**Folding frame for a six-rotor crop sprayer**

**Who needs it**
- Crop-spraying contractors who fit their own motors, battery, pump and controls. They run the aircraft daily and pay for every repair.
- They need a frame with its tank and power wiring, ready for that equipment.

**Size and load**
- 1250 mm between opposite rotor axes; propellers up to 23 inch.
- 10 L of liquid (10 kg); take-off mass 24 kg.
- Frame with empty tank: at most 7.5 kg.
- Folds by hand, without tools, into a 1 m circle. At most 600 mm high.

**Duty**
- Full thrust of 78 N at any rotor.
- Level landings at 1 m/s, fully loaded.
- 240 N on the end of a landing support.
- Pesticide mist, mud and sun; the electronics stay under cover.

**Must fit**
- Motors on four M4 screws, 32 mm circle, each with its speed controller beside it in moving air.
- A 44.4 V battery, 200 × 150 × 80 mm, 4 kg, changed between flights without tools.
- 75 A in hover, 185 A in bursts.
- Pump line: G1/4 port, 8 mm hose.

**Repair**
- A damaged arm or leg is replaced with hand tools within an hour, and the rest of the frame is kept.

**Business**
- 300 frames a year.
- Factory cost about €1,500, with tooling paid back within two years.
- We are a small drone and light-machinery firm. We machine, cut sheet and tube, print, form plastics and assemble; suppliers cast, forge, mould, lay up carbon fibre, and make springs, circuit boards and coatings.

The designer's answer:

**Six pulls of 78 N and one hard landing**

At full thrust each arm bends by 78 N × 440 mm = 34 N·m where it leaves the hub. A landing at 1 m/s brings ½ × 24 × 1² = 12 J, or 3 J for each of four legs. If foam, skid and leg give about 7 mm, the peak is 2 × 3 / 0.0072 = 830 N a leg. Thrust sizes the arms and hinges, and landing sizes the gear.

**Stacking battery and tank**

The battery could sit on top of the hub. It would reach 472 + 80 = 552 mm, which fits under 600 mm, but the cover would have to come off at every change. I put the battery between hub and tank instead. It slides in from the rear through a gap 89 mm high and is held by the operator's own straps. The tank's top then lies 332 mm above the ground, and its lowest fitting still clears the ground by about 109 mm.

**Which way the arms fold**

Arms that fold down would leave the rotor axes about 175 mm above the ground, while a 23 inch blade is 292 mm long, so each propeller would have to be parked level to stay out of the mud. The arms therefore fold sideways on vertical pivots, all the same way round.

The joint lies 350 mm from the centre. Folded by 112°, an arm's tip stops about 40 mm from the next arm's axis, and that arm's pinch lug reaches 24.5 mm. Each arm can therefore fold while its neighbour is still open. With the joint at 300 mm, the same fold would drive the motor box into the open neighbour.

**A lock that thrust cannot push out**

Thrust bends the joint by 78 × 275 mm = 21.5 N·m. The joint pivots on the upper edge of its butting faces, 16.5 mm above the pin's axis, so pivot and lock together hold 1,300 N. By their distances from that contact, the lock takes 1,300 × 30/38.5 = 1,010 N.

A tapered pin would take up play, but without friction even 2° of taper turns 1,010 N into 35 N of outward push, against a spring of 8 to 20 N. I use a parallel 7 mm pin of 420 stainless steel in a hardened bush. The load lies square to its travel, and shear is 1,010 / 31.4 mm² = 32 MPa. The price is play: the bores must lie within 0.05 mm of position from the butting faces.

The operator pulls a knob to fold the arm. When the arm swings home, a ramp lifts the pin and it latches by itself.

Each fold half is needed 1,800 times a year. A casting would still need these bores machined, so both halves are milled from 6061. So are the motor boxes, which are slotted at the sides and open underneath to cool the speed controller.

**Aluminium tubes between two flat plates**

Carbon-fibre tube would be lighter, but the cost aim and cheap spares favour 7075 tube, sawn and drilled. At 30 × 1 mm its section modulus is 639 mm³, so 34 N·m gives 54 MPa. The tube alone bends about 3 mm at the rotor.

Each arm lies in two clamps, 65 mm apart, between two 2 mm plates of 7075. The outer clamp is pulled up with 612 N, and the inner one is pushed down with 534 N. The plates are cut by laser and need no tool. The clamps are milled in halves, so an arm is laid in from above onto a locating pin.

**Legs that work close to their limit**

The legs splay by 17° to a 480 mm stance. If the tank gives them no sideways help, a landing bends a leg by 830 × 114 mm = 94 N·m at its socket. In 18 × 1 mm tube that is 440 MPa, which needs 7075 with its yield of about 500 MPa. Each leg's upper cross bolt lies on the neutral axis of this bending, where its holes cost least.

A socket on the lower plate alone would bend that plate like a lid. Long screws and a tubular spacer therefore tie each socket to both plates, which take the moment edgewise.

**A tank that 300 a year can pay for**

Blow moulding needs a dearer tool, so the tank is rotationally moulded in HDPE with a 3 mm wall. The mould parts at the waist and cannot draw a thread. Filler neck and outlet are turned from HDPE and spin-welded on.

Brass inserts sit in blind bosses, so they open no leak path. Moulded tanks vary in size, so the battery plate, rails, hangers and braces have slots that give each screw 1.25 mm either way. The floor falls to a sump with a bought ball valve and hose tail.

**Keeping mist off 185 A**

The lower plate stays closed under the power board, apart from screw and pin holes and the window for the battery plug. A vacuum-formed ASA canopy covers the top; an injection tool over 400 mm wide would not pay back at this volume.

The battery plug is rated for 110 A and for 200 A in bursts. Each arm's connector is rated for 60 A and sees 185 / 6 = 31 A. Leads run inside the arms, coiled in the inner tube for slack, and cross the fold through a rounded 18 mm bore set toward the hinge. Rubber plugs close each arm at the hub and at the motor box.

**Building and repairing it**

Posts, power board and saddles go on the lower plate first. Finished arms are laid in and plugged in, then clamps, spacers and upper plate close the hub. Leg sockets and canopy follow. The tank is fitted out and leak-tested on the bench, then raised into the sockets with the first skid and its legs; the second skid's legs follow.

An outer tube is held by two pinch screws and two small locating screws, but its rubber bung must be stretched off over the leads' sockets before the tube slides away. A pair of legs drops with its skid after two cross bolts and two pinch screws. An inner tube is slow: the canopy's 4 screws and the upper plate's 47 must come out.

**Against the brief**

- **Rotor spacing:** met at 1250 mm. Neighbouring 23 inch propellers clear each other by 41 mm.
- **Folding:** met, by hand, into a circle of about 871 mm, against 1 m. Folded rotor axes are only 396 mm apart, so the blades must fold too.
- **Height:** met at 512 mm, under the 600 mm.
- **Mass:** to be weighed. My own aim was 5.6 kg; in aluminium I estimate 6.4 kg, still under 7.5 kg. That leaves 24 − 10 − 4 − 6.4 = 3.6 kg for the buyer's equipment besides the battery, which he must confirm.
- **10 L:** to be tested by filling to the filler's lip, as there is little to spare. The tank has no baffle, so slosh needs a flight test.
- **Full thrust:** the stresses worked out for tube and pin are low, even with 165 MPa round the tube from its clamps; the complete joint is to be tested. Play at the lock may let the rotor move about 1 mm sideways; how it grows with daily folding is to be tested too.
- **Landing at 1 m/s:** to be tested. The legs have the thinnest margin, and the 7 mm of give is an assumption. With compression a leg reaches 455 MPa, so the give must be worked out before release; if it is less, the legs need a thicker wall.
- **240 N on a skid's end:** the skid sees 240 × 201 mm = 48 N·m, or 290 of about 500 MPa, which it holds. The joints above it are to be tested.
- **Battery, motor pattern and pump port:** met, with 89 mm of height for 80 mm, four M4 holes on a 32 mm circle, and G1/4 with an 8 mm hose tail.
- **Current:** the connectors' ratings cover it; heating of the power board and leads is to be tested, as is the cooling of the speed controllers.
- **Mist, mud and sun:** to be tested. The canopy sheds spray but is not sealed, and the tank's HDPE needs a weathering test. The speed controllers sit in open boxes, so the buyer must be asked for sealed ones.
- **Repair within an hour:** to be timed. The inner tube is the most doubtful case, and working the bung off an outer tube's leads needs a trial.
- **Cost and tooling:** not costed; quotes must show €1,500 a frame and payback within two years. Aluminium tube, laser-cut plates, the rotationally moulded tank and the formed canopy serve them.

design.py (build123d, millimetres) builds the pieces and their assembly, and ends with product, the parts list, where each made piece names the folder of its shop programs. Its other words: bodies: what moves as one, the first standing still; joins: how the copies of a body hold; joints: a tree, each at 0 in the pose drawn; after: joints that move first; holds_by: the pair that keeps a setting, or hand, or load; stops: copies that meet at the end of a range; springs: their two ends; cables: drawn only; order: each copy with the way it comes from, and how far; show: about six seconds of the product at work; comes_out: pulls right out; bends: pressed aside as the other moves; carries: the load of its use; yearly: how many are made in a year; spec: the ratings, loads, sizes and flows of such a product; drives: what moves each axis; tools: tool points with their payload; tolerances: datums, sizes and fits that matter, by piece. Part 1 of 3:

FILE: design.py
"""Frame of a six-rotor crop sprayer: 1250 mm wheelbase, 10 L tank, arms that fold sideways.

It is sold without motors, propellers, battery, pump and flight controller.
"""
import functools
from math import atan2, cos, degrees, pi, radians, sin, tan

from build123d import *


# ---- Layout
ARMS = 6
ARM_PITCH = 360 / ARMS
WHEELBASE = 1250
ROTOR_R = WHEELBASE / 2
FOLD_R = 350
ARM_Z = 450
M3_CLEAR, M3_CORE, M4_CLEAR = 3.4, 2.5, 4.5
M3_LOOSE, M4_LOOSE = 3.6, 4.8  # in plates that the laser cuts
FIT = 0.15  # a socket is bored this much over its tube, which may come 0.1 over size
LEAD_IN = 0.5

TUBE_D, TUBE_WALL = 30, 1
ROOT_R = 105  # where the inner tube begins
CLOCK_D, CLOCK_CORE, CLOCK_HOLE = 2, 1.6, 2.1  # an M2 screw in each sleeve enters the tube's wall and ends flush with its bore
ROOT_PIN_D, ROOT_PIN_L, ROOT_PIN_HOLE = 3, 8, 3.1  # ISO 2338; sets each saddle on the lower plate, and the tube on its inner saddle

# ---- Slit sleeves of the fold halves and the motor box
SLEEVE_D = 34
LUG_L, LUG_W, LUG_REACH, PINCH_R = 11, 12, 24.5, 20.5
SLIT_W, SLIT_SAW, SLIT_IN, SLIT_OFF = 1, 40, 11, 33  # the saw's centre stops SLIT_IN from the sleeve's end, SLIT_OFF from its axis

# ---- Fold joint; x runs outward from the butting faces
FOLD_L, BLOCK_L = 49, 12
BLOCK_FLAT, HINGE_SIDE, LOCK_SIDE, BLOCK_BLEND = 10, 17.5, 16, 7
CABLE_BORE, CABLE_Y, CABLE_MOUTH = 18, 4.5, 3  # lies toward the hinge and has rounded mouths
FACE_RELIEF = 0.3  # the faces butt on the lock's side only
FOLD_PIN_X = 20
PIVOT_Y, PIVOT_D, PIVOT_L = 25, 6, 25
EAR_R, EAR_FLAT, EAR_ROOT, EAR_LEAD_IN, KNUCKLE_W = 7.4, 7, 21, 1, 11.6
BEARING_D, BEARING_L, BEARING_FLANGE, BEARING_T, END_PLAY = 8, 6, 12, 1, 0.15  # two flanged bushes in the knuckle
FORK_Z, FORK_W, FORK_BACK = -KNUCKLE_W / 2 - BEARING_T, KNUCKLE_W + 2 * BEARING_T + END_PLAY, 9.5
NUT_WASHER_T = 1
FOLD_ANGLE, HORN_L, HORN_R = 112, 4.5, 2.5
# The horn squeezes past a polyurethane peg 13 degrees before its stop, which keeps a folded arm with about 1.4 N m
CATCH_D, CATCH_L, CATCH_GRIP, CATCH_AT, CATCH_FLOOR = 5, 22, 0.2, (-8.7, 19), -10
LATCH_GAP, LATCH_ROOT, LATCH_REACH, LATCH_H, LATCH_BACK, LATCH_L = 0.3, 21, 32, 30, 3, 13
LATCH_FACE = LOCK_SIDE + LATCH_GAP
LATCH_STEP = (BLOCK_L - LATCH_GAP, SLEEVE_D / 2 + LATCH_GAP)  # clears the outer half's sleeve
PIT_D, PIT_DEPTH, PIT_AT = 2, 3, ((6, -28), (6, -21.5))  # two holes on top of the latch; blind, so that no spray gets in
DRAIN_D, DRAIN_Y = 2, -29.5  # under the lock's spring
RAMP_L, RAMP_W, RAMP_BACK, RAMP_TIP = 9, 8, 8, 1  # a tongue on the outer half lifts the pin as the arm swings home
RAMP_POCKET_L, RAMP_POCKET_W, RAMP_POCKET_H, RAMP_POCKET_R = 9.5, LATCH_FACE - RAMP_BACK + LATCH_GAP, 13.4, 2.5

# ---- Lock
# A spring of 8 to 20 N shoots a parallel pin into a hard bush, until its shoulder seats on the bush's face. The pin bears on the bush's
# inboard flank, square to its travel, so the arm's load does not push it out. Its nose only leads it in, and stands free when it is home.
LOCK_X, LOCK_TRAVEL = 5.5, 5.5
LOCK_OFFSET, LOCK_FLANK_PLAY = 0.2, 0.05  # the bush lies so far outboard of the pin: close at the flank that bears, with room for the knuckle's end play
LOCK_BORE, LOCK_NOSE = 7.5, (0.7, 30)  # the nose's length and angle
LOCK_D = LOCK_BORE - 2 * (LOCK_OFFSET + LOCK_FLANK_PLAY)
LOCK_POSITION = 0.05  # tolerance of the pin's guide, the bush's seat and the pivot's bores, each from its butting face
LOCK_GUIDE_D, LOCK_GUIDE_L, LOCK_PLAY = 10, 14.7, 0.05
LOCK_SHOULDER, LOCK_CUP_D, LOCK_CUP_FLOOR = -LATCH_GAP, 8.2, 2.2
LOCK_END = LOCK_GUIDE_L - LOCK_TRAVEL
LOCK_THREAD_D, LOCK_THREAD_L, LOCK_TAP_L, LOCK_CORE_L, LOCK_RELIEF_D, LOCK_RELIEF_L = 3, 4, 4.8, 5.6, 2.3, 1
LOCK_BUSH_D, LOCK_BUSH_L, LOCK_BUSH_GRIP, EDGE_BREAK = 10, 7, 0.03, 0.3
SPRING_D, SPRING_WIRE, SPRING_COILS, SPRING_FREE = 7.8, 0.8, 5, 16.5
SPRING_L = LOCK_GUIDE_L - LOCK_CUP_FLOOR
KNOB_D, KNOB_L, KNOB_NECK_D, KNOB_NECK_L, KNOB_STEM_D, KNOB_STEM_HOLE, KNOB_GAP = 11, 4.5, 8, 1, 5, 5.2, 1.2
KNOB_STEM_L = LATCH_REACH - LATCH_FACE + KNOB_GAP - LOCK_CUP_FLOOR

# ---- Motor box; x runs outward from the rotor's axis
BOX_REAR, BOX_SHOULDER, BOX_NOSE, BOX_W, BOX_H = 60, 42, 55, 46, 40
BOX_CORNER, BOX_WALL, BOX_TOP, BOX_REAR_WALL, BOX_INSIDE_R = (12, 4.5), 2, 3, 6, 5.5
COLLAR_L, BOX_SEAT, BOX_BORE, BOX_PIN_X = 35, 57, 26, 66
MOTOR_PCD, MOTOR_RELIEF = 32, 18  # four M4, the usual face of a 62 mm outrunner
WINDOW_REAR, WINDOW_RIM, WINDOW_R, MOTOR_RING_R, SPOKE_W = 42, 2.5, 2.5, 13, 9
EYE_L, EYE_W, EYE_Y = 17, 4, 17
VENT_L, VENT_W, VENT_PITCH, VENT_ROWS, VENT_X = 29, 3, 6, 4, (-30, 18)
INNER_TUBE_L = FOLD_R - BLOCK_L - ROOT_R
BUNG_FLANGE = 1.5  # lies between the outer tube's end and its seat
OUTER_TUBE_L = ROTOR_R - BOX_SEAT - BUNG_FLANGE - FOLD_R - BLOCK_L

HUB_GAP, PLATE_T = 40, 2
DECK_Z = ARM_Z - HUB_GAP / 2  # top of the lower plate
BELLY_Z = DECK_Z - PLATE_T
ROOF_Z = DECK_Z + HUB_GAP + PLATE_T
CLAMP_R, CLAMP_W, CLAMP_T, CLAMP_GAP, CLAMP_BOLT_Y = (115, 180), 46, 10, 1, 19  # bolts at 1 N m: 3.3 kN a clamp, 165 MPa round the tube
POST_D, POST_R, POST_THREAD = 7, 100, 8
GUIDE_W, GUIDE_T, GUIDE_SCREWS, GUIDE_HOLE = 46, 8, 36, 6.8  # an insulating post at the rear holds the battery leads apart and off the plates
LOWER_LOBE = ((204, 19), (184, 30))  # corners of one lobe: radius, half width
UPPER_LOBE = ((196, 18), (186, 27), (167, 27))
PLATE_CORNER, HATCH_R, HATCH_CORNER = 4, 84, 30
LIGHTENING_D, LIGHTENING_R, LIGHTENING_BAY = 26, 148, ((112, 30), (144, 48))  # in the upper plate only; the lower one keeps the mist out
BAY_ANGLES = (90, 270)  # at the rear and the front, where no leg stands
TRAY_L, TRAY_W, TRAY_SLOT, TRAY_SLOT_AT, TRAY_HOLE = 114, 72, (22, 4), (64, 30), (34, 10)
BOARD_R, BOARD_T, BOARD_CORNER, BOARD_HOLE, BOARD_HOLE_R = 68, 2, 6, 3.2, 58
SPACER_L, STANDOFF_L, STANDOFF_AF = 5, 20, 5.5
BOARD_Z = DECK_Z + SPACER_L
TRAY_Z = BOARD_Z + BOARD_T + STANDOFF_L

# ---- Connectors
XT60_W, XT60_H, XT60_L, XT60_PITCH, XT60_KEY, XT60_SHROUD = 15.6, 8.2, 16, 7.2, 2.5, 0.9
HEADER_Y, HEADER_L, HEADER_W, HEADER_H, HEADER_WALL, HEADER_DEPTH = 15, 12.6, 10, 6, 0.8, 6  # JST XA, 3 poles
HEADER_BARB, HEADER_PLUG_L, HEADER_LATCH = (1.5, 3, 0.6), 9, 0.8  # barb: length, width, height
SERVO_W, SERVO_H, SERVO_L, SERVO_PLUG = 10.5, 4, 18, (8.2, 2.8, 10)  # the shroud, and its room for a speed controller's servo plug
INLET_Y, INLET_BODY, INLET_FLANGE, INLET_SCREWS, INLET_PITCH, INLET_CUP = 135, (29, 14), (48, 18, 3), 40, 14, 4  # QS8
INLET_LIFT = 8  # on spacers, which leaves a way 89 mm high for the battery
INLET_Z = DECK_Z + INLET_LIFT
BATTERY_PAD, BATTERY_PAD_HOLE, SOCKET_R, XT60_PIN_HOLE = (9, 48), 5, BOARD_R - 10, 2.7
CONTROLLER_Y, CONTROLLER_SOCKET_H, CONTROLLER_PLUG, CONTROLLER_PLUG_Y = -25, 7, (27.3, 8, 4.1), 28  # JST XH, 10 poles
THROTTLE_ORDER = (3, 4, 5, 6, 1, 2)  # the arms on its pins 3 to 8; arm 1 points along +x, and they count counter-clockwise from above
BUNG_T, BUNG_SQUEEZE, BUNG_GRIP, BUNG_LIP, BUNG_POWER, BUNG_SIGNAL = 8, 1, 0.6, (2, 1.2), -3, 6.5  # lip: length, width
SIGNAL_LIP = 0.7

# ---- Leads
BATTERY_LEAD_D = 6.5  # 8 AWG
BATTERY_LEAD_Z = INLET_Z + INLET_FLANGE[2] + INLET_CUP + 3 * BATTERY_LEAD_D
ARM_LEADS = ((4, -30), (4, 210), (2.4, 90))  # plus, minus and throttle: diameter, and angle round the arm's axis
BUSH_HOLE_R, BUSH_SLIT = 6, 1.2
COIL_R, COIL_START, COIL_PITCH, COIL_TURNS = 9, 113, 43, 4  # coiled in the inner tube, they have 100 mm to give; folding takes 41
WRAP_D, WRAP_REACH, WRAP_LEAD_R = 11, 55, 2.35  # spiral wrap to each side of the fold: stiff enough to push them back as the arm opens

# ---- Canopy; heights from its rim
CANOPY_Z, CANOPY_DRAFT, CANOPY_CORNER, EAVE_BLEND = 425, 3, 5, 4
ROOF_WALL, SKIRT_WALL = 1, 0.75  # forming draws the skirt thinner than the roof
CANOPY_LOBE = ((209, 22), (186, 34))
CANOPY_FLAT = CANOPY_LOBE[1][0] * cos(radians(30)) + CANOPY_LOBE[1][1] * sin(radians(30))
NOTCH_D, NOTCH_MOUTH = 40, 32
ROOF = dict(  # corners of the facets on the right half
    apex=(0, -20, 77), tail=(0, 186, 68), tail_side=(11, 186, 68), crest=(62, 0, 87), valley=(44, -42, 74), knee=(62, -88, 70),
    brow=(0, -144, 83), brow_side=(38, -144, 83), brow_foot=(50, -146, 74), lip=(0, -184, 68), lip_side=(56, -184, 68),
    front_in=(66, -186, 69), front_a=(86, -200, 69), front_b=(131, -175, 69), front_out=(126, -150, 69),
    edge_low=(118, -120, 69), edge_mid=(132, -96, 72), edge_high=(158, -50, 87),
    eave_low=(135, -130, 52), eave_mid=(149, -106, 55), eave_high=(176, -60, 70),
    side_in=(191, -38, 87), side_a=(216, -26, 87), side_b=(216, 26, 87), side_out=(191, 38, 85),
    back_high=(158, 50, 83), back_low=(118, 120, 76), back_eave_high=(176, 60, 66), back_eave_low=(135, 130, 59),
    rear_out=(126, 150, 73), rear_a=(131, 175, 71), rear_b=(86, 200, 68))
FACETS = (
    "apex valley tail_side tail", "crest tail_side valley",  # the arrow-shaped valley
    "apex brow brow_side", "apex brow_side brow_foot", "brow lip lip_side brow_side", "brow_side lip_side brow_foot",  # the raised triangle
    "valley apex brow_foot knee", "knee brow_foot lip_side front_in",
    "knee front_in front_a front_b front_out edge_low", "valley knee edge_low edge_mid", "crest valley edge_mid edge_high",
    "crest edge_high side_in side_a side_b",  # the ridge
    "edge_low front_out eave_low", "edge_low eave_low eave_mid edge_mid", "edge_mid eave_mid eave_high edge_high", "edge_high eave_high side_in",
    "crest side_b side_out back_high back_low rear_out rear_a rear_b tail_side",
    "side_out back_eave_high back_high", "back_high back_eave_high back_eave_low back_low", "back_low back_eave_low rear_out")
EAVES = "lip lip_side front_in front_a front_b front_out eave_low eave_mid eave_high side_in side_a side_b side_out back_eave_high back_eave_low rear_out rear_a rear_b tail_side tail"
FOOT_L, FOOT_W, FOOT_H, FOOT_SCREW, FOOT_SHIFT = 15, 20, 12, 9, 35  # blocks inside the skirt
FOOT_R = CANOPY_FLAT - (DECK_Z - CANOPY_Z) * tan(radians(CANOPY_DRAFT)) - SKIRT_WALL
CANOPY_INSERT_D, CANOPY_INSERT_L = 4, 6

# ---- Landing gear
SKID_X, SKID_D, SKID_L, GEAR_WALL = 240, 16, 598, 1
FOAM_D, FOAM_L = 36, 150
PLUG_HEAD, PLUG_L, PLUG_RIBS, PLUG_GRIP = 3, 11, 4, 0.08  # the ribs are drawn as they lie bent in the tube
FOAM_WALL = (FOAM_D - SKID_D + 1) / 2  # stretched 1 mm over the skid
SKID_Z = FOAM_D / 2
LEG_Y, LEG_D, LEG_L, LEG_SPLAY, LEG_BOLT = 80, 18, 405, 17, 16
LEG_SPAN = (BELLY_Z - SKID_Z) / cos(radians(LEG_SPLAY))  # from the skid's axis to the lower plate
LEG_TOP_X = SKID_X - LEG_SPAN * sin(radians(LEG_SPLAY))
BARREL_D, BARREL_DEPTH = 22, 30
PIN_HOLE, SPOT_D, SPOT_Y = 3.2, 10, 10  # a cross bolt's head and nut bear on spot faces, wide enough for a socket
TEE_D, TEE_L, TEE_SEAT, TEE_SADDLE = 23, 36, 14, (23, 12)
SOCKET_FLANGE_D, SOCKET_FLANGE_T, SOCKET_SCREWS = 38, 9, (14, 26)
SOCKET_SEAT = LEG_SPAN - TEE_SEAT - LEG_L
# A socket's four screws, at 1 N m, pass through both hub plates and a spacer between them, so that the plates take the leg's bending edgewise
LEG_SPACER_D, LEG_SPACER_WALL = 36, 1.5
LEG_RECESS_D, LEG_RECESS = LEG_SPACER_D + 0.4, 0.5  # sets the spacer on the lower plate
LEG_SPACER_L = HUB_GAP + LEG_RECESS

# ---- Tank
TANK_TOP, TANK_WALL, TANK_R, TANK_BLEND, TANK_LEAN, TANK_HALF = 332, 3, 14, 2, 10, 119
TANK_FRONT, TANK_REAR, TANK_DECK, TANK_WAIST, TANK_KEEL = -200, 168, 131, 255, 184
TANK_SHOULDER_Z = TANK_TOP - TANK_R


def tank_side(y, z):
    return (TANK_HALF + (TANK_SHOULDER_Z - z) * tan(radians(TANK_LEAN)), y, z)


TANK_CORNERS = (  # centres of the rounded corners on the right half
    tank_side(-TANK_DECK, TANK_SHOULDER_Z), tank_side(TANK_DECK, TANK_SHOULDER_Z), tank_side(-190, 276),
    tank_side(TANK_FRONT, TANK_WAIST), tank_side(TANK_REAR, TANK_WAIST),
    (129, TANK_FRONT, 245), (50, TANK_FRONT, 217), (120, -60, 232), (120, 110, 232), (50, TANK_REAR, 226),
    (24, 0, TANK_KEEL), (24, 60, TANK_KEEL))
GROOVE_W, GROOVE_H, GROOVE_Z, GROOVE_SLOPE, GROOVE_R = 88, 30, 216, 20, 6
STRAP_Y, STRAP_RECESS = 60, (182, 40, 3)
FILLER_AT, FILLER_TILT = (0, -215, 332), 14  # middle of the cap's top
BOSS_D, BOSS_EDGE, BOSS_L, BOSS_R, CHIN_W, CHIN_L, CHIN_R = 90, 4, 80, 9, 88, 76, 20  # under the neck: round at the top, squarer at its chin
# Here the mould parts at the waist, to free the groove, the recesses and the bosses, and so cannot draw
# a thread: neck and outlet are turned from the tank's own plastic and spin-welded to it
NECK_D, NECK_PITCH, NECK_BORE, MOUTH_D = 84, 3, 72, 77
SUMP_Y, SUMP_HOLE, OUTLET_D, OUTLET_T, OUTLET_BOSS_D, OUTLET_L = 30, 18, 36, 4, 22, 10
# Blind inserts sit in moulded bosses, so that the wall stays whole; here they are pressed in hot
INSERT = {3: (5, 8, 6.5), 4: (7, 12, 10.5), 5: (8, 10, 8.5)}  # diameter over collar and knurl, length, depth of thread
INSERT_COLLAR, INSERT_GRIP, INSERT_WELL = 1, 0.5, 1  # under the tapered collar a seat is so much narrower than the knurl, and so much deeper than the insert, for the melt
INSERT_SEAT_BAND = [-0.5, 0.2]  # on the diameter that grips the knurl
# Tanks shrink unevenly from lot to lot. What spans the inserts has slots that point to the middle of their pattern and give each screw 1.25 mm either way
M3_SLOT_L, M3_SLOT_W, M4_SLOT_L = 5.5, 4, 6.5
CAP_D, CAP_H, CAP_WALL, CAP_LOBES, CAP_SCALLOP, CAP_SCALLOP_R, CAP_CHAMFER = 93, 23, 3, 12, 2.2, 14, 3
CAP_RELIEF, CAP_BAR_W, CAP_RING = 0.8, 10, (22, 17)
CAP_SEAT, CAP_GROOVE = (80, 2), (84.4, 4.5)  # for the gasket and behind the thread: diameter, length
GASKET_T, GASKET_GRIP = 3, 1  # closed-cell foam; the seat's rim stops on the neck when it is squeezed by a third
CAP_THREAD_END = CAP_WALL + CAP_SEAT[1] + CAP_GROOVE[1]
VENT_STEM_D, VENT_AIR_D, VENT_AIR_R = 3, 1.5, 4
NECK_TOP, BOSS_TOP = CAP_WALL + CAP_SEAT[1], CAP_H + 1.2  # below the cap's top
NECK_L = BOSS_TOP - NECK_TOP
CAP_OFF = 360 * (CAP_H - NECK_TOP) / NECK_PITCH
G14_D, G14_PITCH, G14_CORE = 13.157, 1.337, 11.8  # G1/4
OUTLET_Z = TANK_KEEL - TANK_R - OUTLET_L
VALVE_L, VALVE_THREAD, VALVE_AF, VALVE_BORE, VALVE_BALL, VALVE_STEM, VALVE_NECK, VALVE_H, VALVE_HANDLE = 42, 9, 20, 8, 11.2, 5, 16.7, 27, (24, 5.5)
VALVE_Z = OUTLET_Z + VALVE_THREAD - VALVE_L / 2
TAIL_THREAD, TAIL_OFF, TAIL_BODY, TAIL_AXIS, TAIL_L, TAIL_BORE, HOSE_D = 11, 3, 14, 8.4, 25, 6, 8  # off: its taper thread is tight so far from the valve
SPARE_M3, SPARE_M3_END, SPARE_M5 = (210, 34), (89, 232), (232, 160)  # patterns of free inserts on the tank's top
CLEAT_L, CLEAT_H, CLEAT_T, CLEAT_Z, CLEAT_SCREWS, CLEAT_EYE, CLEAT_HEAD = 31, 9, 6, 228, 20, (6, 2), (6, 3)
CLEAT_STRETCH = 1  # its screw holes and their counterbores are so much longer than wide

# ---- Tank hangers and braces
HANGER_Z, HANGER_H, HANGER_D, HANGER_L, HANGER_PAD = 312, 16, 25, 54, 5
HANGER_LUG, HANGER_PINCH, HANGER_SCREWS, HANGER_BLEND = 18.5, 15.4, 40, 3.2
HANGER_X = SKID_X - (HANGER_Z - SKID_Z) * tan(radians(LEG_SPLAY))
HANGER_WALL = (HANGER_X - TANK_HALF) * cos(radians(TANK_LEAN)) + (HANGER_Z - TANK_SHOULDER_Z) * sin(radians(TANK_LEAN)) - TANK_R
HANGER_FACE = HANGER_WALL - PLATE_T
BRACE_L = 2 * LEG_Y + HANGER_L + 4

# ---- Battery plate, on two bright rails that the straps pull on
BATTERY_W, BATTERY_L, BATTERY_T, BATTERY_NOTCH, BATTERY_SCREW_X, BATTERY_SCREW_Y = 164, 220, 1.5, 7, 78, (25, 95)
BATTERY_NOTCHES = ((0, 34), (-STRAP_Y, 54), (STRAP_Y, 54))  # middle, length
GRID_SLOT, GRID_ROWS, GRID_ROW_PITCH = (20, 3), 6, 38
GRID_X = (-5.5, 0, 5.5, *(side * (14 + 6.2 * k) for side in (-1, 1) for k in range(10)))
RAIL_W, RAIL_T = 12, 1.5
BATTERY_Z = TANK_TOP + RAIL_T
BUTTON_L, BUTTON_FLANGE_D, BUTTON_FLANGE_T = 8, 6.9, 0.7  # ISO 7380-2 M3, for the battery plate and the controller's tray

UP = (Align.CENTER, Align.CENTER, Align.MIN)
DOWN = (Align.CENTER, Align.CENTER, Align.MAX)
TO_X, TO_MINUS_X, TO_Y, TO_MINUS_Y, OVER = Rot(0, 90, 0), Rot(0, -90, 0), Rot(-90, 0, 0), Rot(90, 0, 0), Rot(180, 0, 0)  # where +z then points


def polar(r, angle):
    return (r * cos(radians(angle)), r * sin(radians(angle)))


def turned(x, y, angle):
    return (x * cos(radians(angle)) - y * sin(radians(angle)), x * sin(radians(angle)) + y * cos(radians(angle)))


def corners(width, length):
    return [(sx * width / 2, sy * length / 2) for sx in (1, -1) for sy in (1, -1)]


def star(lobe):
    """The outline of six equal lobes."""
    one = [(r, -w) for r, w in lobe[::-1]] + list(lobe)
    return [turned(x, y, k * ARM_PITCH) for k in range(ARMS) for x, y in one]


CLAMP_BOLTS = [turned(r, side * CLAMP_BOLT_Y, k * ARM_PITCH) for k in range(ARMS) for r in CLAMP_R for side in (1, -1)]
ROOT_PINS = [polar(r, k * ARM_PITCH) for k in range(ARMS) for r in CLAMP_R]
POSTS = [polar(POST_R, 90 + k * ARM_PITCH) for k in range(1, ARMS)]
POST_HOLES = POSTS + [(side * GUIDE_SCREWS / 2, POST_R) for side in (1, -1)]
BOARD_HOLES = [polar(BOARD_HOLE_R, angle) for angle in (30, 150, 210, 330)]
LEG_TOPS = corners(2 * LEG_TOP_X, 2 * LEG_Y)
SOCKET_HOLES = [(x + dx, y + dy) for x, y in LEG_TOPS for dx, dy in corners(*SOCKET_SCREWS)]
INLET_HOLES = [(side * INLET_SCREWS / 2, INLET_Y) for side in (1, -1)]
FEET = [Rot(0, 0, angle) * Pos(FOOT_R, side * FOOT_SHIFT, DECK_Z) for angle, side in ((30, -1), (150, 1), (210, -1), (330, 1))]
FOOT_HOLES = [tuple((foot * Pos(-FOOT_SCREW, 0, 0)).position)[:2] for foot in FEET]
BATTERY_HOLES = [at for y in BATTERY_SCREW_Y for at in corners(2 * BATTERY_SCREW_X, 2 * y)]
LEGS = [Rot(0, 0, turn) * Pos(SKID_X, y, SKID_Z) * Rot(0, -LEG_SPLAY, 0) for turn in (0, 180) for y in (-LEG_Y, LEG_Y)]
HANGERS = [Rot(0, 0, turn) * Pos(HANGER_X, y, HANGER_Z) * Rot(0, -TANK_LEAN, 0) for turn in (0, 180) for y in (-LEG_Y, LEG_Y)]
FILLER = Pos(*FILLER_AT) * Rot(FILLER_TILT, 0, 0)
BOSS, SUMP = FILLER * Pos(0, 0, -BOSS_TOP), Pos(0, SUMP_Y, TANK_KEEL - TANK_R) * OVER
CLEAT = Pos(0, TANK_FRONT - TANK_R, CLEAT_Z) * TO_MINUS_Y
INSERTS = {  # where they sit in the tank's wall, by thread
    3: [Pos(*at, TANK_TOP) for at in BATTERY_HOLES + corners(*SPARE_M3) + corners(*SPARE_M3_END)]
    + [CLEAT * Pos(side * CLEAT_SCREWS / 2, 0, 0) for side in (1, -1)],
    4: [hanger * Pos(-HANGER_WALL, side * HANGER_SCREWS / 2, 0) * TO_X for hanger in HANGERS for side in (1, -1)],
    5: [Pos(*at, TANK_TOP) for at in corners(*SPARE_M5)]}


# ======== Arms

def tube(d, wall, length, holes=()):
    """A length of tube along z. holes: (place, diameter, depth), each drilled against the place's z."""
    with BuildPart() as part:
        with BuildSketch():
            Circle(d / 2)
            Circle(d / 2 - wall, mode=Mode.SUBTRACT)
        extrude(amount=length)
        for place, size, depth in holes:
            with Locations(place):
                Cylinder(size / 2, depth, align=DOWN, mode=Mode.SUBTRACT)
    return part.part


INNER_TUBE_HOLES = [(Pos(0, -TUBE_D / 2, INNER_TUBE_L - FOLD_PIN_X + BLOCK_L) * TO_MINUS_Y, CLOCK_HOLE, 4),
                    (Pos(TUBE_D / 2, 0, CLAMP_R[0] - ROOT_R) * TO_X, ROOT_PIN_HOLE, 4)]
OUTER_TUBE_HOLES = [(Pos(0, -TUBE_D / 2, FOLD_PIN_X - BLOCK_L) * TO_MINUS_Y, CLOCK_HOLE, 4),
                    (Pos(TUBE_D / 2, 0, ROTOR_R - BOX_PIN_X - FOLD_R - BLOCK_L) * TO_X, CLOCK_HOLE, 4)]


def make_inner_tube():
    return tube(TUBE_D, TUBE_WALL, INNER_TUBE_L, INNER_TUBE_HOLES)


def make_outer_tube():
    return tube(TUBE_D, TUBE_WALL, OUTER_TUBE_L, OUTER_TUBE_HOLES)


def sleeve(length):
    """A sleeve from its mouth at x = 0 along +x, with its pinch lug toward -y."""
    with BuildPart() as part:
        with BuildSketch(Plane.YZ):
            Circle(SLEEVE_D / 2)
        extrude(amount=length)
        Box(LUG_L, LUG_REACH, LUG_W, align=(Align.MIN, Align.MAX, Align.CENTER))
    return part.part


def sleeve_cuts(depth, pin_x):
    """What a sleeve loses: socket, lead-in, saw slit, and the holes of the pinch screw and the clocking screw."""
    bore = (TUBE_D + FIT) / 2
    with BuildPart() as part:
        with Locations(TO_X):
            Cylinder(bore, depth, align=UP)
            Cone(bore + LEAD_IN, bore, LEAD_IN, align=UP)
        with BuildSketch(Plane.XY.offset(-SLIT_W / 2)):
            SlotCenterPoint((0, -SLIT_OFF), (SLIT_IN, -SLIT_OFF), SLIT_SAW)
        extrude(amount=SLIT_W)
        with Locations((LUG_L / 2, -PINCH_R, 0)):
            Cylinder(M3_CLEAR / 2, LUG_W / 2, align=UP)
            Cylinder(3 / 2, LUG_W / 2, align=DOWN)  # M3
        with Locations(Pos(pin_x, 0, 0) * TO_MINUS_Y):
            Cylinder(CLOCK_D / 2, SLEEVE_D / 2, align=UP)  # M2
    return part.part


def fold_block(plan):
    """The middle of a fold half: its plan, cut to the section that both halves share."""
    half = [(PIVOT_Y + 2 * EAR_R, PIVOT_L / 2), (HINGE_SIDE, PIVOT_L / 2), (BLOCK_FLAT, SLEEVE_D / 2),
            (-BLOCK_FLAT, SLEEVE_D / 2), (-HINGE_SIDE, LATCH_H / 2), (-LATCH_REACH, LATCH_H / 2)]
    with BuildPart() as part:
        extrude(plan, amount=SLEEVE_D / 2, both=True)
        with BuildSketch(Plane.YZ) as section:
            Polygon(*half, *[(y, -z) for y, z in half[::-1]], align=None)
            fillet([v for v in section.vertices() if -LATCH_REACH + 1 < v.X < PIVOT_Y], BLOCK_BLEND)
        extrude(amount=FOLD_L, both=True, mode=Mode.INTERSECT)
    return part.part


def cable_way(face):
    """The leads' bore through a block, along z: rounded at the face, which lies at that z, and countersunk at the tube's seat."""
    bore, mouth = CABLE_BORE / 2, CABLE_BORE / 2 + CABLE_MOUTH
    with BuildPart() as part:
        with BuildSketch(Plane.XZ):
            with BuildLine():
                Polyline((bore, face + CABLE_MOUTH), (bore, BLOCK_L - LEAD_IN), (bore + LEAD_IN, BLOCK_L), (0, BLOCK_L), (0, -1), (mouth, -1), (mouth, face))
                TangentArc((mouth, face), (bore, face + CABLE_MOUTH), tangent=(-1, 0))
            make_face()
        revolve(axis=Axis.Z)
    return part.part


def make_inner_fold_half():
    step_x, step_y = LATCH_STEP
    with BuildSketch() as plan:
        with Locations((0, PIVOT_Y)):
            Circle(EAR_R)
        with Locations((0, PIVOT_Y - EAR_FLAT)):
            Rectangle(2 * EAR_R, EAR_R, align=(Align.CENTER, Align.MAX), mode=Mode.SUBTRACT)
        Polygon((0, PIVOT_Y), Vector(0, PIVOT_Y) + polar(EAR_R, 150), (-BLOCK_L, EAR_ROOT), (-BLOCK_L, -LATCH_ROOT), (-LATCH_BACK, -LATCH_REACH),
                (LATCH_L, -LATCH_REACH), (LATCH_L, -step_y), (step_x, -step_y), (step_x, -LATCH_FACE), (0, -LATCH_FACE), align=None)
        chamfer(plan.vertices().group_by(Axis.Y)[0], 2)
    with BuildPart() as part:
        add(fold_block(plan.sketch))
        with Locations((-FOLD_L, 0, 0)):
            add(sleeve(FOLD_L - BLOCK_L))
            add(sleeve_cuts(FOLD_L - BLOCK_L, FOLD_L - FOLD_PIN_X), mode=Mode.SUBTRACT)
        with Locations(Pos(0, CABLE_Y, 0) * TO_MINUS_X):
            add(cable_way(0), mode=Mode.SUBTRACT)
        with BuildSketch(Plane.XZ.offset(-HINGE_SIDE)):  # the fork, with a lead-in at its tips
            low, high, flare = FORK_Z, FORK_Z + FORK_W, EAR_R - EAR_LEAD_IN
            Polygon((-FORK_BACK, low), (flare, low), (EAR_R + 1, low - EAR_LEAD_IN - 1), (EAR_R + 1, high + EAR_LEAD_IN + 1), (flare, high), (-FORK_BACK, high), align=None)
        extrude(amount=-3 * EAR_R, mode=Mode.SUBTRACT)
        with Locations((0, PIVOT_Y, PIVOT_L / 2)):
            Cylinder(PIVOT_D / 2, PIVOT_L, align=DOWN, mode=Mode.SUBTRACT)
            Cone(PIVOT_D / 2, PIVOT_D / 2 + LEAD_IN, LEAD_IN, align=DOWN, mode=Mode.SUBTRACT)
        with Locations((*CATCH_AT, CATCH_FLOOR)):
            Cylinder((CATCH_D - CATCH_GRIP) / 2, SLEEVE_D, align=UP, mode=Mode.SUBTRACT)
        with BuildSketch(Plane.YZ):  # room for the ramp
            with Locations((-LATCH_FACE, 0)):
                RectangleRounded(RAMP_POCKET_W, RAMP_POCKET_H, RAMP_POCKET_R, align=(Align.MIN, Align.CENTER))
        extrude(amount=-RAMP_POCKET_L, mode=Mode.SUBTRACT)
        with Locations(Pos(LOCK_X, -LATCH_FACE, 0) * TO_MINUS_Y):  # the lock's guide, and the hole for the knob's stem
            Cylinder(LOCK_GUIDE_D / 2, LOCK_GUIDE_L, align=UP, mode=Mode.SUBTRACT)
            Cylinder(KNOB_STEM_HOLE / 2, LATCH_REACH, align=UP, mode=Mode.SUBTRACT)
        with Locations(*[(*at, LATCH_H / 2) for at in PIT_AT]):
            Cylinder(PIT_D / 2, PIT_DEPTH, align=DOWN, mode=Mode.SUBTRACT)
        with Locations((LOCK_X, DRAIN_Y, 0)):
            Cylinder(DRAIN_D / 2, LATCH_H / 2, align=DOWN, mode=Mode.SUBTRACT)
    return part.part


def make_outer_fold_half():
    pivot, stop = Vector(0, PIVOT_Y), 270 - FOLD_ANGLE  # the horn's face lies on the fork's floor when the arm is folded
    heel = pivot + polar(PIVOT_Y - HINGE_SIDE, stop)
    toe = heel + polar(HORN_L, stop - 90)
    horn, back = toe - polar(HORN_R, stop), stop - 85
    with BuildSketch() as plan:
        Polygon((0, HINGE_SIDE), (0, -LOCK_SIDE), (BLOCK_L, -LOCK_SIDE), (BLOCK_L, HINGE_SIDE), align=None)
    with BuildPart() as part:
        add(fold_block(plan.sketch))
        with BuildSketch():  # the knuckle
            with Locations(pivot):
                Circle(EAR_R)
            with Locations((0, PIVOT_Y - EAR_FLAT)):
                Rectangle(2 * EAR_R, EAR_R, align=(Align.CENTER, Align.MAX), mode=Mode.SUBTRACT)
            Polygon(pivot, (0, HINGE_SIDE), (BLOCK_L, HINGE_SIDE), (BLOCK_L, HINGE_SIDE + 1.5), pivot + polar(EAR_R, 30), align=None)
            with BuildLine():
                Polyline(toe, heel, pivot + polar(EAR_R, stop + 10), pivot, pivot + polar(EAR_R, back), horn + polar(HORN_R, back))
                RadiusArc(toe, horn + polar(HORN_R, back), HORN_R)
            make_face()
        extrude(amount=KNUCKLE_W / 2, both=True)
        Box(FACE_RELIEF, PIVOT_Y - EAR_FLAT, SLEEVE_D, align=(Align.MIN, Align.MIN, Align.CENTER), mode=Mode.SUBTRACT)
        with Locations(Pos(FOLD_L, 0, 0) * Rot(0, 180, 0)):
            add(sleeve(FOLD_L - BLOCK_L))
        add(mirror(Pos(-FOLD_L, 0, 0) * sleeve_cuts(FOLD_L - BLOCK_L, FOLD_L - FOLD_PIN_X), Plane.YZ, mode=Mode.PRIVATE), mode=Mode.SUBTRACT)
        with Locations(Pos(0, CABLE_Y, 0) * TO_X):
            add(cable_way(FACE_RELIEF), mode=Mode.SUBTRACT)
        with BuildSketch():  # the ramp
            Polygon((0, -LOCK_SIDE), (0, -RAMP_BACK), (-RAMP_L, -RAMP_BACK), (-RAMP_L, -RAMP_BACK - RAMP_TIP), align=None)
        extrude(amount=RAMP_W / 2, both=True)
        with Locations(pivot):
            Cylinder(BEARING_D / 2, SLEEVE_D, mode=Mode.SUBTRACT)
        with Locations(Pos(LOCK_X + LOCK_OFFSET, -LOCK_SIDE, 0) * TO_Y):
            Cylinder(LOCK_BUSH_D / 2, LOCK_BUSH_L, align=UP, mode=Mode.SUBTRACT)
    return part.part


def make_fold_catch():
    with BuildPart() as part:
        Cylinder(CATCH_D / 2, CATCH_L, align=UP)
    return part.part


def revolved(profile):
    """A turned piece from its half section, (radius, z)."""
    with BuildPart() as part:
        with BuildSketch(Plane.XZ):
            Polygon(*profile, align=None)
        revolve(axis=Axis.Z)
    return part.part


LOCK_NOSE_ROOT = (LOCK_D / 2, LOCK_NOSE[0] - LOCK_TRAVEL)
LOCK_TIP_R = LOCK_NOSE_ROOT[0] - LOCK_NOSE[0] * tan(radians(LOCK_NOSE[1]))


def make_lock_pin():
    """z = 0 is the latch's face. Its hollow body takes the spring, and the knob's stem screws into the floor."""
    body, cup, tapped, core = (LOCK_GUIDE_D - LOCK_PLAY) / 2, LOCK_CUP_D / 2, LOCK_CUP_FLOOR - LOCK_TAP_L, LOCK_CUP_FLOOR - LOCK_CORE_L
    return revolved([(0, -LOCK_TRAVEL), (LOCK_TIP_R, -LOCK_TRAVEL), LOCK_NOSE_ROOT, (LOCK_D / 2, LOCK_SHOULDER), (body, LOCK_SHOULDER), (body, LOCK_END - 2 * EDGE_BREAK),
                     (body - EDGE_BREAK, LOCK_END), (cup, LOCK_END), (cup, LOCK_CUP_FLOOR), (LOCK_THREAD_D / 2, LOCK_CUP_FLOOR), (LOCK_THREAD_D / 2, tapped),
                     (M3_CORE / 2, tapped), (M3_CORE / 2, core), (0, core)])


def make_lock_bush():
    """z = 0 is the latch's face, as for the pin."""
    bore, rim, mouth, end = LOCK_BORE / 2, (LOCK_BUSH_D + LOCK_BUSH_GRIP) / 2, -LATCH_GAP, -LATCH_GAP - LOCK_BUSH_L
    return revolved([(bore, end), (rim - LEAD_IN, end), (rim, end + LEAD_IN), (rim, mouth), (bore + LEAD_IN, mouth), (bore, mouth - LEAD_IN)])


def make_lock_knob():
    """z = 0 is the stem's shoulder. Locked, the knob stands 1 mm off the latch; unlocked, it shows 7 mm of bright stem."""
    thread, relief, stem, neck, rim = LOCK_THREAD_D / 2, LOCK_RELIEF_D / 2, KNOB_STEM_D / 2, KNOB_NECK_D / 2, KNOB_D / 2
    head, end = KNOB_STEM_L + KNOB_NECK_L, KNOB_STEM_L + KNOB_L
    return revolved([(0, -LOCK_THREAD_L), (thread - EDGE_BREAK, -LOCK_THREAD_L), (thread, EDGE_BREAK - LOCK_THREAD_L), (thread, -LOCK_RELIEF_L), (relief, -LOCK_RELIEF_L),
                     (relief, 0), (stem, 0), (stem, KNOB_STEM_L), (neck, KNOB_STEM_L), (neck, head), (rim - LEAD_IN, head), (rim, head + LEAD_IN),
                     (rim, end - 1), (rim - 1, end), (0, end)])


def make_lock_spring():
    return tube(SPRING_D, SPRING_WIRE, SPRING_L)


def box_plan(inset, rear):
    """The motor box from above, set in by inset, from x = -rear to the nose."""
    half = BOX_W / 2 - inset
    with BuildSketch() as plan:
        with BuildLine():
            Polyline((BOX_SHOULDER - inset / 2, half), (-rear, half), (-rear, -half), (BOX_SHOULDER - inset / 2, -half))
            ThreePointArc((BOX_SHOULDER - inset / 2, -half), (BOX_NOSE - inset, 0), (BOX_SHOULDER - inset / 2, half))
        make_face()
    return plan.sketch


BOX_COLLAR = Pos(-BOX_REAR - COLLAR_L, 0, 0) * Rot(90, 0, 0)  # the lug hangs underneath


def make_motor_box():
    with BuildSketch() as outside:
        add(box_plan(0, BOX_REAR - BOX_CORNER[0]))
        with BuildLine():  # the sides curve in toward the collar
            side = TangentArc((BOX_CORNER[0] - BOX_REAR, BOX_W / 2), (-BOX_REAR, BOX_W / 2 - BOX_CORNER[1]), tangent=(-1, 0))
            Polyline((BOX_CORNER[0] - BOX_REAR, 0), side @ 0)
            Line((-BOX_REAR, 0), side @ 1)
            Line((-BOX_REAR, 0), (BOX_CORNER[0] - BOX_REAR, 0))
        make_face()
        mirror(about=Plane.XZ)
    with BuildSketch(Plane.XY.offset(-BOX_H / 2)) as room:  # takes the buyer's speed controller
        add(box_plan(BOX_WALL, BOX_REAR - BOX_REAR_WALL))
        fillet(room.vertices(), BOX_INSIDE_R)
    with BuildSketch(Plane.XY.offset(BOX_H / 2)) as windows:
        add(box_plan(WINDOW_RIM, WINDOW_REAR))
        Circle(MOTOR_RING_R, mode=Mode.SUBTRACT)
        for side in (1, -1):  # the spokes, and all between them
            with Locations((0, -side * SPOKE_W / 2 / sin(radians(45)))):
                Polygon((0, 0), (side * BOX_W, side * BOX_W), (-side * BOX_W, side * BOX_W), align=None, mode=Mode.SUBTRACT)
        fillet(windows.vertices(), WINDOW_R)
        Circle(MOTOR_RELIEF / 2)
        with PolarLocations(MOTOR_PCD / 2, 4, 45):
            Circle(M4_CLEAR / 2)
        with Locations((0, EYE_Y), (0, -EYE_Y)):
            SlotOverall(EYE_L, EYE_W)
    with BuildPart() as part:
        extrude(outside.sketch, amount=BOX_H / 2, both=True)
        with Locations(BOX_COLLAR):
            add(sleeve(COLLAR_L))
            add(sleeve_cuts(COLLAR_L + BOX_REAR - BOX_SEAT, COLLAR_L + BOX_REAR - BOX_PIN_X), mode=Mode.SUBTRACT)
        extrude(room.sketch, amount=BOX_H - BOX_TOP, dir=(0, 0, 1), mode=Mode.SUBTRACT)
        extrude(windows.sketch, amount=BOX_TOP, dir=(0, 0, -1), mode=Mode.SUBTRACT)
        with Locations(TO_MINUS_X):
            Cylinder(BOX_BORE / 2, BOX_REAR, align=UP, mode=Mode.SUBTRACT)
        with BuildSketch(Plane.XZ):
            with Locations(*[(x, 0) for x in VENT_X]):
                with GridLocations(0, VENT_PITCH, 1, VENT_ROWS):
                    SlotOverall(VENT_L, VENT_W)
        extrude(amount=BOX_W / 2, both=True, mode=Mode.SUBTRACT)
    return part.part


def xt60_section(inset=0):
    """The keyed outline of an XT60, its long side along y."""
    with BuildSketch() as section:
        Rectangle(XT60_H - 2 * inset, XT60_W - 2 * inset)
        chamfer(section.vertices().group_by(Axis.Y)[0], XT60_KEY - inset / 2)
    return section.sketch


def bung_body():
    """A rubber plug for an arm's tube, with its flange on top."""
    body, flange = TUBE_D / 2 - TUBE_WALL + BUNG_SQUEEZE / 2, TUBE_D / 2 - 0.1
    return revolved([(0, 0), (body - 3 * LEAD_IN, 0), (body, 3 * LEAD_IN), (body, BUNG_T - BUNG_FLANGE), (flange, BUNG_T - BUNG_FLANGE), (flange, BUNG_T), (0, BUNG_T)])


def make_plug_bung():
    """Closes the arm's end against spray and grips the two sockets for the speed controller; a lip behind each takes the plug's push."""
    lip_l, lip_w = BUNG_LIP
    with BuildPart() as part:
        add(bung_body())
        for z, power, signal in ((0, lip_w, SIGNAL_LIP), (lip_l, BUNG_GRIP / 2, BUNG_GRIP / 2)):
            extrude(Pos(-BUNG_POWER, 0, z) * xt60_section(power), amount=BUNG_T, mode=Mode.SUBTRACT)
            with Locations((-BUNG_SIGNAL, 0, z)):
                Box(SERVO_H - 2 * signal, SERVO_W - 2 * signal, BUNG_T, align=UP, mode=Mode.SUBTRACT)
    return part.part


def make_cable_bush():
    """The leads are laid in through its slits; the tube's mouth squeezes it on them, so that folding does not pull at the board's plugs."""
    with BuildPart() as part:
        add(bung_body())
        with BuildSketch():
            for d, angle in ARM_LEADS:
                with Locations(Rot(0, 0, 90 - angle) * Pos(BUSH_HOLE_R, 0)):
                    Circle(d / 2)
                    Rectangle(TUBE_D / 2, BUSH_SLIT, align=(Align.MIN, Align.CENTER))
        extrude(amount=BUNG_T, mode=Mode.SUBTRACT)
    return part.part


# ======== Hub

def clamp_half(screw_hole):
    """Its seat lies along z, with relieved edges; two halves close round the tube with a gap left."""
    with BuildPart() as part:
        with BuildSketch() as section:
            with Locations((0, -CLAMP_GAP / 2)):
                Rectangle(CLAMP_W, (HUB_GAP - CLAMP_GAP) / 2, align=(Align.CENTER, Align.MAX))
            chamfer(section.vertices().group_by(Axis.Y)[0], 1)
            Circle(TUBE_D / 2, mode=Mode.SUBTRACT)
        extrude(amount=CLAMP_T / 2, both=True)
        with Locations(Pos(0, 0, CLAMP_T / 2), OVER * Pos(0, 0, CLAMP_T / 2)):
            Cone(TUBE_D / 2, TUBE_D / 2 + LEAD_IN, LEAD_IN, align=DOWN, mode=Mode.SUBTRACT)
        with Locations(*[Pos(side * CLAMP_BOLT_Y, 0, 0) * TO_Y for side in (1, -1)]):
            Cylinder(screw_hole / 2, HUB_GAP, mode=Mode.SUBTRACT)
    return part.part


def make_root_clamp():
    return clamp_half(M3_CLEAR)


def make_root_saddle():
    """The lower half: tapped M3 through, pinned and screwed to the lower plate before the arm goes in."""
    with BuildPart() as part:
        add(clamp_half(3))
        with Locations(TO_MINUS_Y):
            Cylinder(ROOT_PIN_D / 2, HUB_GAP / 2, align=UP, mode=Mode.SUBTRACT)
    return part.part

def make_lead_guide():
    """Stands on z = 0; the battery leads pass along y."""
    with BuildPart() as part:
        Box(GUIDE_W, GUIDE_T, HUB_GAP, align=UP)
        with Locations(*[Pos(side * BATTERY_PAD[0], 0, BATTERY_LEAD_Z - DECK_Z) * turn * Pos(0, 0, GUIDE_T / 2) for side in (1, -1) for turn in (TO_Y, TO_MINUS_Y)]):
            Cylinder(GUIDE_HOLE / 2, GUIDE_T / 2, align=DOWN, mode=Mode.SUBTRACT)
            Cone(GUIDE_HOLE / 2, GUIDE_HOLE / 2 + LEAD_IN, LEAD_IN, align=DOWN, mode=Mode.SUBTRACT)
        with Locations(*[Pos(side * GUIDE_SCREWS / 2, 0, z) * turn for side in (1, -1) for z, turn in ((0, Rot()), (HUB_GAP, OVER))]):
            Cylinder(3 / 2, POST_THREAD, align=UP, mode=Mode.SUBTRACT)  # M3
            Cylinder(M3_CORE / 2, POST_THREAD + 2, align=UP, mode=Mode.SUBTRACT)
    return part.part


def make_hub_post():
    with BuildPart() as part:
        Cylinder(POST_D / 2, HUB_GAP, align=UP)
        chamfer(part.edges().filter_by(GeomType.CIRCLE), 0.3)
        with Locations(Location(), Pos(0, 0, HUB_GAP) * OVER):
            Cylinder(3 / 2, POST_THREAD, align=UP, mode=Mode.SUBTRACT)  # M3
            Cylinder(M3_CORE / 2, POST_THREAD + 2, align=UP, mode=Mode.SUBTRACT)
    return part.part


def make_lower_plate():
    with BuildPart() as part:
        with BuildSketch() as plan:
            Polygon(*star(LOWER_LOBE), align=None)
            fillet(plan.vertices(), PLATE_CORNER)
            with Locations(*CLAMP_BOLTS, *POST_HOLES, *BOARD_HOLES, *SOCKET_HOLES, *INLET_HOLES, *FOOT_HOLES):
                Circle(M3_LOOSE / 2, mode=Mode.SUBTRACT)
            with Locations(*ROOT_PINS):
                Circle(PIN_HOLE / 2, mode=Mode.SUBTRACT)
            with Locations((0, INLET_Y)):
                RectangleRounded(INLET_BODY[0] + 1, INLET_BODY[1] + 1, 2, mode=Mode.SUBTRACT)
        extrude(amount=PLATE_T)
        with Locations(*[(*at, PLATE_T) for at in LEG_TOPS]):
            Cylinder(LEG_RECESS_D / 2, LEG_RECESS, align=DOWN, mode=Mode.SUBTRACT)
    return part.part


def make_upper_plate():
    with BuildSketch() as hatch:
        RegularPolygon(HATCH_R, ARMS, major_radius=False, rotation=30)
        fillet(hatch.vertices(), HATCH_CORNER)
    with BuildSketch() as bay:  # between two arms
        Polygon(*[(r, -w) for r, w in LIGHTENING_BAY], *LIGHTENING_BAY[::-1], align=None)
        fillet(bay.vertices(), 2 * PLATE_CORNER)
    with BuildPart() as part:
        with BuildSketch() as plan:
            Polygon(*star(UPPER_LOBE), align=None)
            fillet(plan.vertices(), PLATE_CORNER)
            add(hatch.sketch, rotation=30, mode=Mode.SUBTRACT)
            for angle in BAY_ANGLES:
                add(bay.sketch, rotation=angle, mode=Mode.SUBTRACT)
            with Locations(*CLAMP_BOLTS, *POST_HOLES, *SOCKET_HOLES):
                Circle(M3_LOOSE / 2, mode=Mode.SUBTRACT)
            with PolarLocations(LIGHTENING_R, ARMS):
                Circle(LIGHTENING_D / 2, mode=Mode.SUBTRACT)
        extrude(amount=PLATE_T)
    return part.part


def make_controller_tray():
    with BuildPart() as part:
        with BuildSketch():
            RectangleRounded(TRAY_L, TRAY_W, 6)
            with Locations(*BOARD_HOLES):
                Circle(M3_CLEAR / 2, mode=Mode.SUBTRACT)
            with GridLocations(*TRAY_SLOT_AT, 2, 2):  # for the controller's straps
                SlotOverall(*TRAY_SLOT, rotation=90, mode=Mode.SUBTRACT)
            with Locations((0, CONTROLLER_Y)):  # for its lead to the power board
                SlotOverall(*TRAY_HOLE, mode=Mode.SUBTRACT)
        extrude(amount=PLATE_T)
    return part.part


def make_power_board():
    with BuildPart() as part:
        with BuildSketch() as plan:
            RegularPolygon(BOARD_R, ARMS, major_radius=False, rotation=30)
            fillet(plan.vertices(), BOARD_CORNER)
            with Locations(*BOARD_HOLES):
                Circle(BOARD_HOLE / 2, mode=Mode.SUBTRACT)
            with Locations(*[(side * BATTERY_PAD[0], BATTERY_PAD[1]) for side in (1, -1)]):
                Circle(BATTERY_PAD_HOLE / 2, mode=Mode.SUBTRACT)
            with Locations(*[turned(SOCKET_R, side * XT60_PITCH / 2, k * ARM_PITCH) for k in range(ARMS) for side in (1, -1)]):
                Circle(XT60_PIN_HOLE / 2, mode=Mode.SUBTRACT)
        extrude(amount=BOARD_T)
    return part.part


TRIANGLES = [(first, a, b) for first, *rest in map(str.split, FACETS) for a, b in zip(rest, rest[1:])]


@functools.cache
def roof_corner(name, side, inset):
    """A corner of the roof, sunk by inset under the facets that meet there."""
    normals = [(Vector(ROOF[b]) - ROOF[a]).cross(Vector(ROOF[c]) - ROOF[a]).normalized() for a, b, c in TRIANGLES if name in (a, b, c)]
    (x, y, z), sunk = ROOF[name], Vector()
    for normal in normals * 30:  # a little toward each facet in turn, until they agree
        normal = normal if normal.Z > 0 else -normal
        sunk += Vector(normal.X if x else 0, normal.Y, normal.Z) * 0.2 * (inset - sunk.dot(normal))
    return Vector(side * (x - sunk.X), y - sunk.Y, z - sunk.Z)


def faceted_block(inset, floor):
    """All that lies under the canopy's facets, set in by inset, down to z = floor."""
    corner, eaves = functools.partial(roof_corner, inset=inset), EAVES.split()
    faces = [Face(Wire.make_polygon([corner(name, side) for name in triangle])) for side in (1, -1) for triangle in TRIANGLES]
    ring = [corner(name, 1) for name in eaves] + [corner(name, -1) for name in eaves[-2:0:-1]]
    feet = [Vector(p.X, p.Y, floor) for p in ring]
    faces += [Face(Wire.make_polygon([ring[k - 1], ring[k], feet[k], feet[k - 1]])) for k in range(len(ring))]
    return Solid(Shell([*faces, Face(Wire.make_polygon(feet))])).fix().clean()


@functools.cache
def sharp_canopy(roof_inset, skirt_inset, floor):
    """The canopy as a solid from z = floor up, its roof and its skirt set in."""
    top = max(z for _, _, z in ROOF.values()) + 1
    with BuildPart() as part:
        for z in (floor, top):
            lean = skirt_inset + z * tan(radians(CANOPY_DRAFT))
            with BuildSketch(Plane.XY.offset(z)) as plan:
                Polygon(*star(CANOPY_LOBE), align=None)
                offset(amount=-lean, kind=Kind.INTERSECTION)
                fillet(plan.vertices(), CANOPY_CORNER)
        loft(ruled=True)
        add(faceted_block(roof_inset, floor - 1), mode=Mode.INTERSECT)
    return part.part


@functools.cache
def eave_stations():
    """Along the right half of the edge between roof and skirt: the corner, the way out of the skirt, and the ways down the skirt and up the roof."""
    body, up, stations = sharp_canopy(0, 0, 0), Vector(0, 0, 1), []
    skirt, roof = body.faces().filter_by(lambda face: abs(face.normal_at().Z) < 0.1), body.faces().filter_by(lambda face: face.normal_at().Z > 0.1)
    eaves = [edge for edge in skirt.edges() if edge in roof.edges()]
    corners = [edge @ t for edge in eaves for t in ((0.5,) if edge.length < EAVE_BLEND else (0.1, 0.9))]
    for corner in sorted((at for at in corners if at.X > 1), key=lambda at: at.Y / at.X):
        normal = min(skirt, key=lambda face: face.distance_to(corner)).normal_at(corner)
        out = Vector(normal.X, normal.Y).normalized()
        above = body.find_intersection_points(Axis(corner + (5 * up - out) * EAVE_BLEND, -up))[0][0]
        stations.append((corner, out, normal.cross(normal.cross(up)).normalized(), (above - corner).normalized()))
    return stations


def eave_blend(roof_inset, skirt_inset):
    """What the blend takes off the right half: a loft of arcs from the skirt to the roof, which runs out at a slant."""
    rows = []
    for corner, out, down, inward in eave_stations():
        off_skirt, off_roof = (out - down * out.dot(down)).normalized(), inward.cross(Vector(0, 0, 1).cross(inward)).normalized()
        low, high = corner + down * EAVE_BLEND, corner + inward * EAVE_BLEND
        middle = 0.3 * (low + high) + 0.4 * corner - (off_skirt + off_roof).normalized() * roof_inset
        low, high = low - off_skirt * skirt_inset, high - off_roof * roof_inset
        rows.append([low, middle, high, high + (inward + off_roof / 2) * EAVE_BLEND, corner + (out / 2 - 2 * down) * EAVE_BLEND, low + 1.5 * (out + down)])
    rows = [[Vector(0, at.Y, at.Z) for at in rows[0]], *rows, [Vector(0, at.Y, at.Z) for at in rows[-1]]]
    return Solid.make_loft([Wire([Edge.make_three_point_arc(*row[:3]), *Wire.make_polygon([*row[2:], row[0]], close=False).edges()]) for row in rows], ruled=True)


def canopy_body(roof_inset, skirt_inset, floor):
    with BuildPart() as part:
        add(sharp_canopy(roof_inset, skirt_inset, floor))
        blend = eave_blend(roof_inset, skirt_inset)
        add([blend, blend.mirror(Plane.YZ)], mode=Mode.SUBTRACT)
    return part.part


def make_canopy():
    with BuildPart() as part:
        add(canopy_body(0, 0, 0))
        add(canopy_body(ROOF_WALL, SKIRT_WALL, -1), mode=Mode.SUBTRACT)
        with BuildSketch(*[Plane.YZ.rotated((0, 0, k * ARM_PITCH)).offset(CANOPY_LOBE[1][0]) for k in range(ARMS)]):
            with Locations((0, ARM_Z - CANOPY_Z)):
                Circle(NOTCH_D / 2)
                Rectangle(NOTCH_MOUTH, NOTCH_D, align=(Align.CENTER, Align.MAX))
        extrude(amount=NOTCH_D, mode=Mode.SUBTRACT)
    return part.part


def make_canopy_foot():
    """Glued inside the skirt with its slanted end, which meets the floor at x = 0."""
    with BuildPart() as part:
        with BuildSketch(Plane.XZ):
            Polygon((0, 0), (-FOOT_H * tan(radians(CANOPY_DRAFT)), FOOT_H), (-FOOT_L, FOOT_H), (-FOOT_L, 0), align=None)
        extrude(amount=FOOT_W / 2, both=True)
        with Locations((-FOOT_SCREW, 0, 0)):
            Cylinder(CANOPY_INSERT_D / 2, FOOT_H, align=UP, mode=Mode.SUBTRACT)
    return part.part


# ======== Landing gear

# Each bolt crosses its tube on the neutral axis of the bending that it sees in a landing
LEG_HOLES = [(Pos(0, 0, z) * turn * Pos(0, 0, LEG_D / 2), PIN_HOLE, LEG_D) for z, turn in ((LEG_BOLT, TO_X), (LEG_L - LEG_BOLT, TO_Y))]
SKID_HOLES = [(Pos(SKID_D / 2, 0, SKID_L / 2 + y) * TO_X, PIN_HOLE, SKID_D) for y in (-LEG_Y, LEG_Y)]
TEE_BOLTS = (0, TEE_SEAT + LEG_BOLT)  # through the skid, through the leg


def make_leg():
    return tube(LEG_D, GEAR_WALL, LEG_L, LEG_HOLES)


def make_skid():
    return tube(SKID_D, GEAR_WALL, SKID_L, SKID_HOLES)


def make_skid_sleeve():
    return tube(FOAM_D, FOAM_WALL, FOAM_L)


def cross_bolt_cuts():
    """A hole along y through a barrel, with a spot face at each end."""
    with BuildPart() as part:
        with Locations(TO_Y):
            Cylinder(PIN_HOLE / 2, BARREL_D)
        with Locations(*[turn * Pos(0, 0, SPOT_Y) for turn in (TO_Y, TO_MINUS_Y)]):
            Cylinder(SPOT_D / 2, BARREL_D / 4, align=UP)
    return part.part


def make_skid_tee():
    """The skid runs along y, the leg along z."""
    with BuildPart() as part:
        with Locations(TO_Y):
            Cylinder(TEE_D / 2, TEE_L)
        Box(TEE_D, *TEE_SADDLE, align=UP)
        Cylinder(BARREL_D / 2, TEE_SEAT + BARREL_DEPTH, align=UP)
        with Locations(TO_Y):
            Cylinder((SKID_D + FIT) / 2, TEE_L, mode=Mode.SUBTRACT)
        with Locations((0, 0, TEE_SEAT)):
            Cylinder((LEG_D + FIT) / 2, BARREL_DEPTH, align=UP, mode=Mode.SUBTRACT)
        bores = [e for e in part.edges().filter_by(GeomType.CIRCLE) if e.radius < LEG_D / 2 + FIT and abs(e.arc_center.Z - TEE_SEAT) > 1]
        chamfer(bores, LEAD_IN)
        with Locations(*[Pos(0, 0, z) * Rot(0, 0, 90) for z in TEE_BOLTS]):
            add(cross_bolt_cuts(), mode=Mode.SUBTRACT)
    return part.part


SOCKET_FACE = Rot(0, LEG_SPLAY, 0)  # the lower plate's underside, seen from the socket


def make_leg_socket():
    """z runs up the leg, and meets the lower plate at 0."""
    mouth, bore = -SOCKET_SEAT - BARREL_DEPTH, (LEG_D + FIT) / 2
    with BuildPart() as part:
        add(revolved([(0, SOCKET_FLANGE_T), (0, -SOCKET_SEAT), (bore, -SOCKET_SEAT), (bore, mouth + LEAD_IN), (bore + LEAD_IN, mouth), (BARREL_D / 2, mouth),
                      (BARREL_D / 2, -SOCKET_FLANGE_T), (SOCKET_FLANGE_D / 2, -SOCKET_FLANGE_T), (SOCKET_FLANGE_D / 2, SOCKET_FLANGE_T)]))
        split(bisect_by=Plane(SOCKET_FACE), keep=Keep.BOTTOM)
        with Locations(*[SOCKET_FACE * Pos(*at) for at in corners(*SOCKET_SCREWS)]):
            Cylinder(3 / 2, 2 * SOCKET_FLANGE_T, align=DOWN, mode=Mode.SUBTRACT)  # M3
        with Locations((0, 0, -SOCKET_SEAT - LEG_BOLT)):
            add(cross_bolt_cuts(), mode=Mode.SUBTRACT)
    return part.part


def make_leg_spacer():
    """Stands between the hub plates over a leg's socket, whose screws pass through its bore."""
    with BuildPart() as part:
        add(tube(LEG_SPACER_D, LEG_SPACER_WALL, LEG_SPACER_L))
        chamfer(part.edges().filter_by(GeomType.CIRCLE).group_by(SortBy.RADIUS)[0], EDGE_BREAK)
    return part.part


HANGER_BORE = Rot(0, TANK_LEAN - LEG_SPLAY, 0)
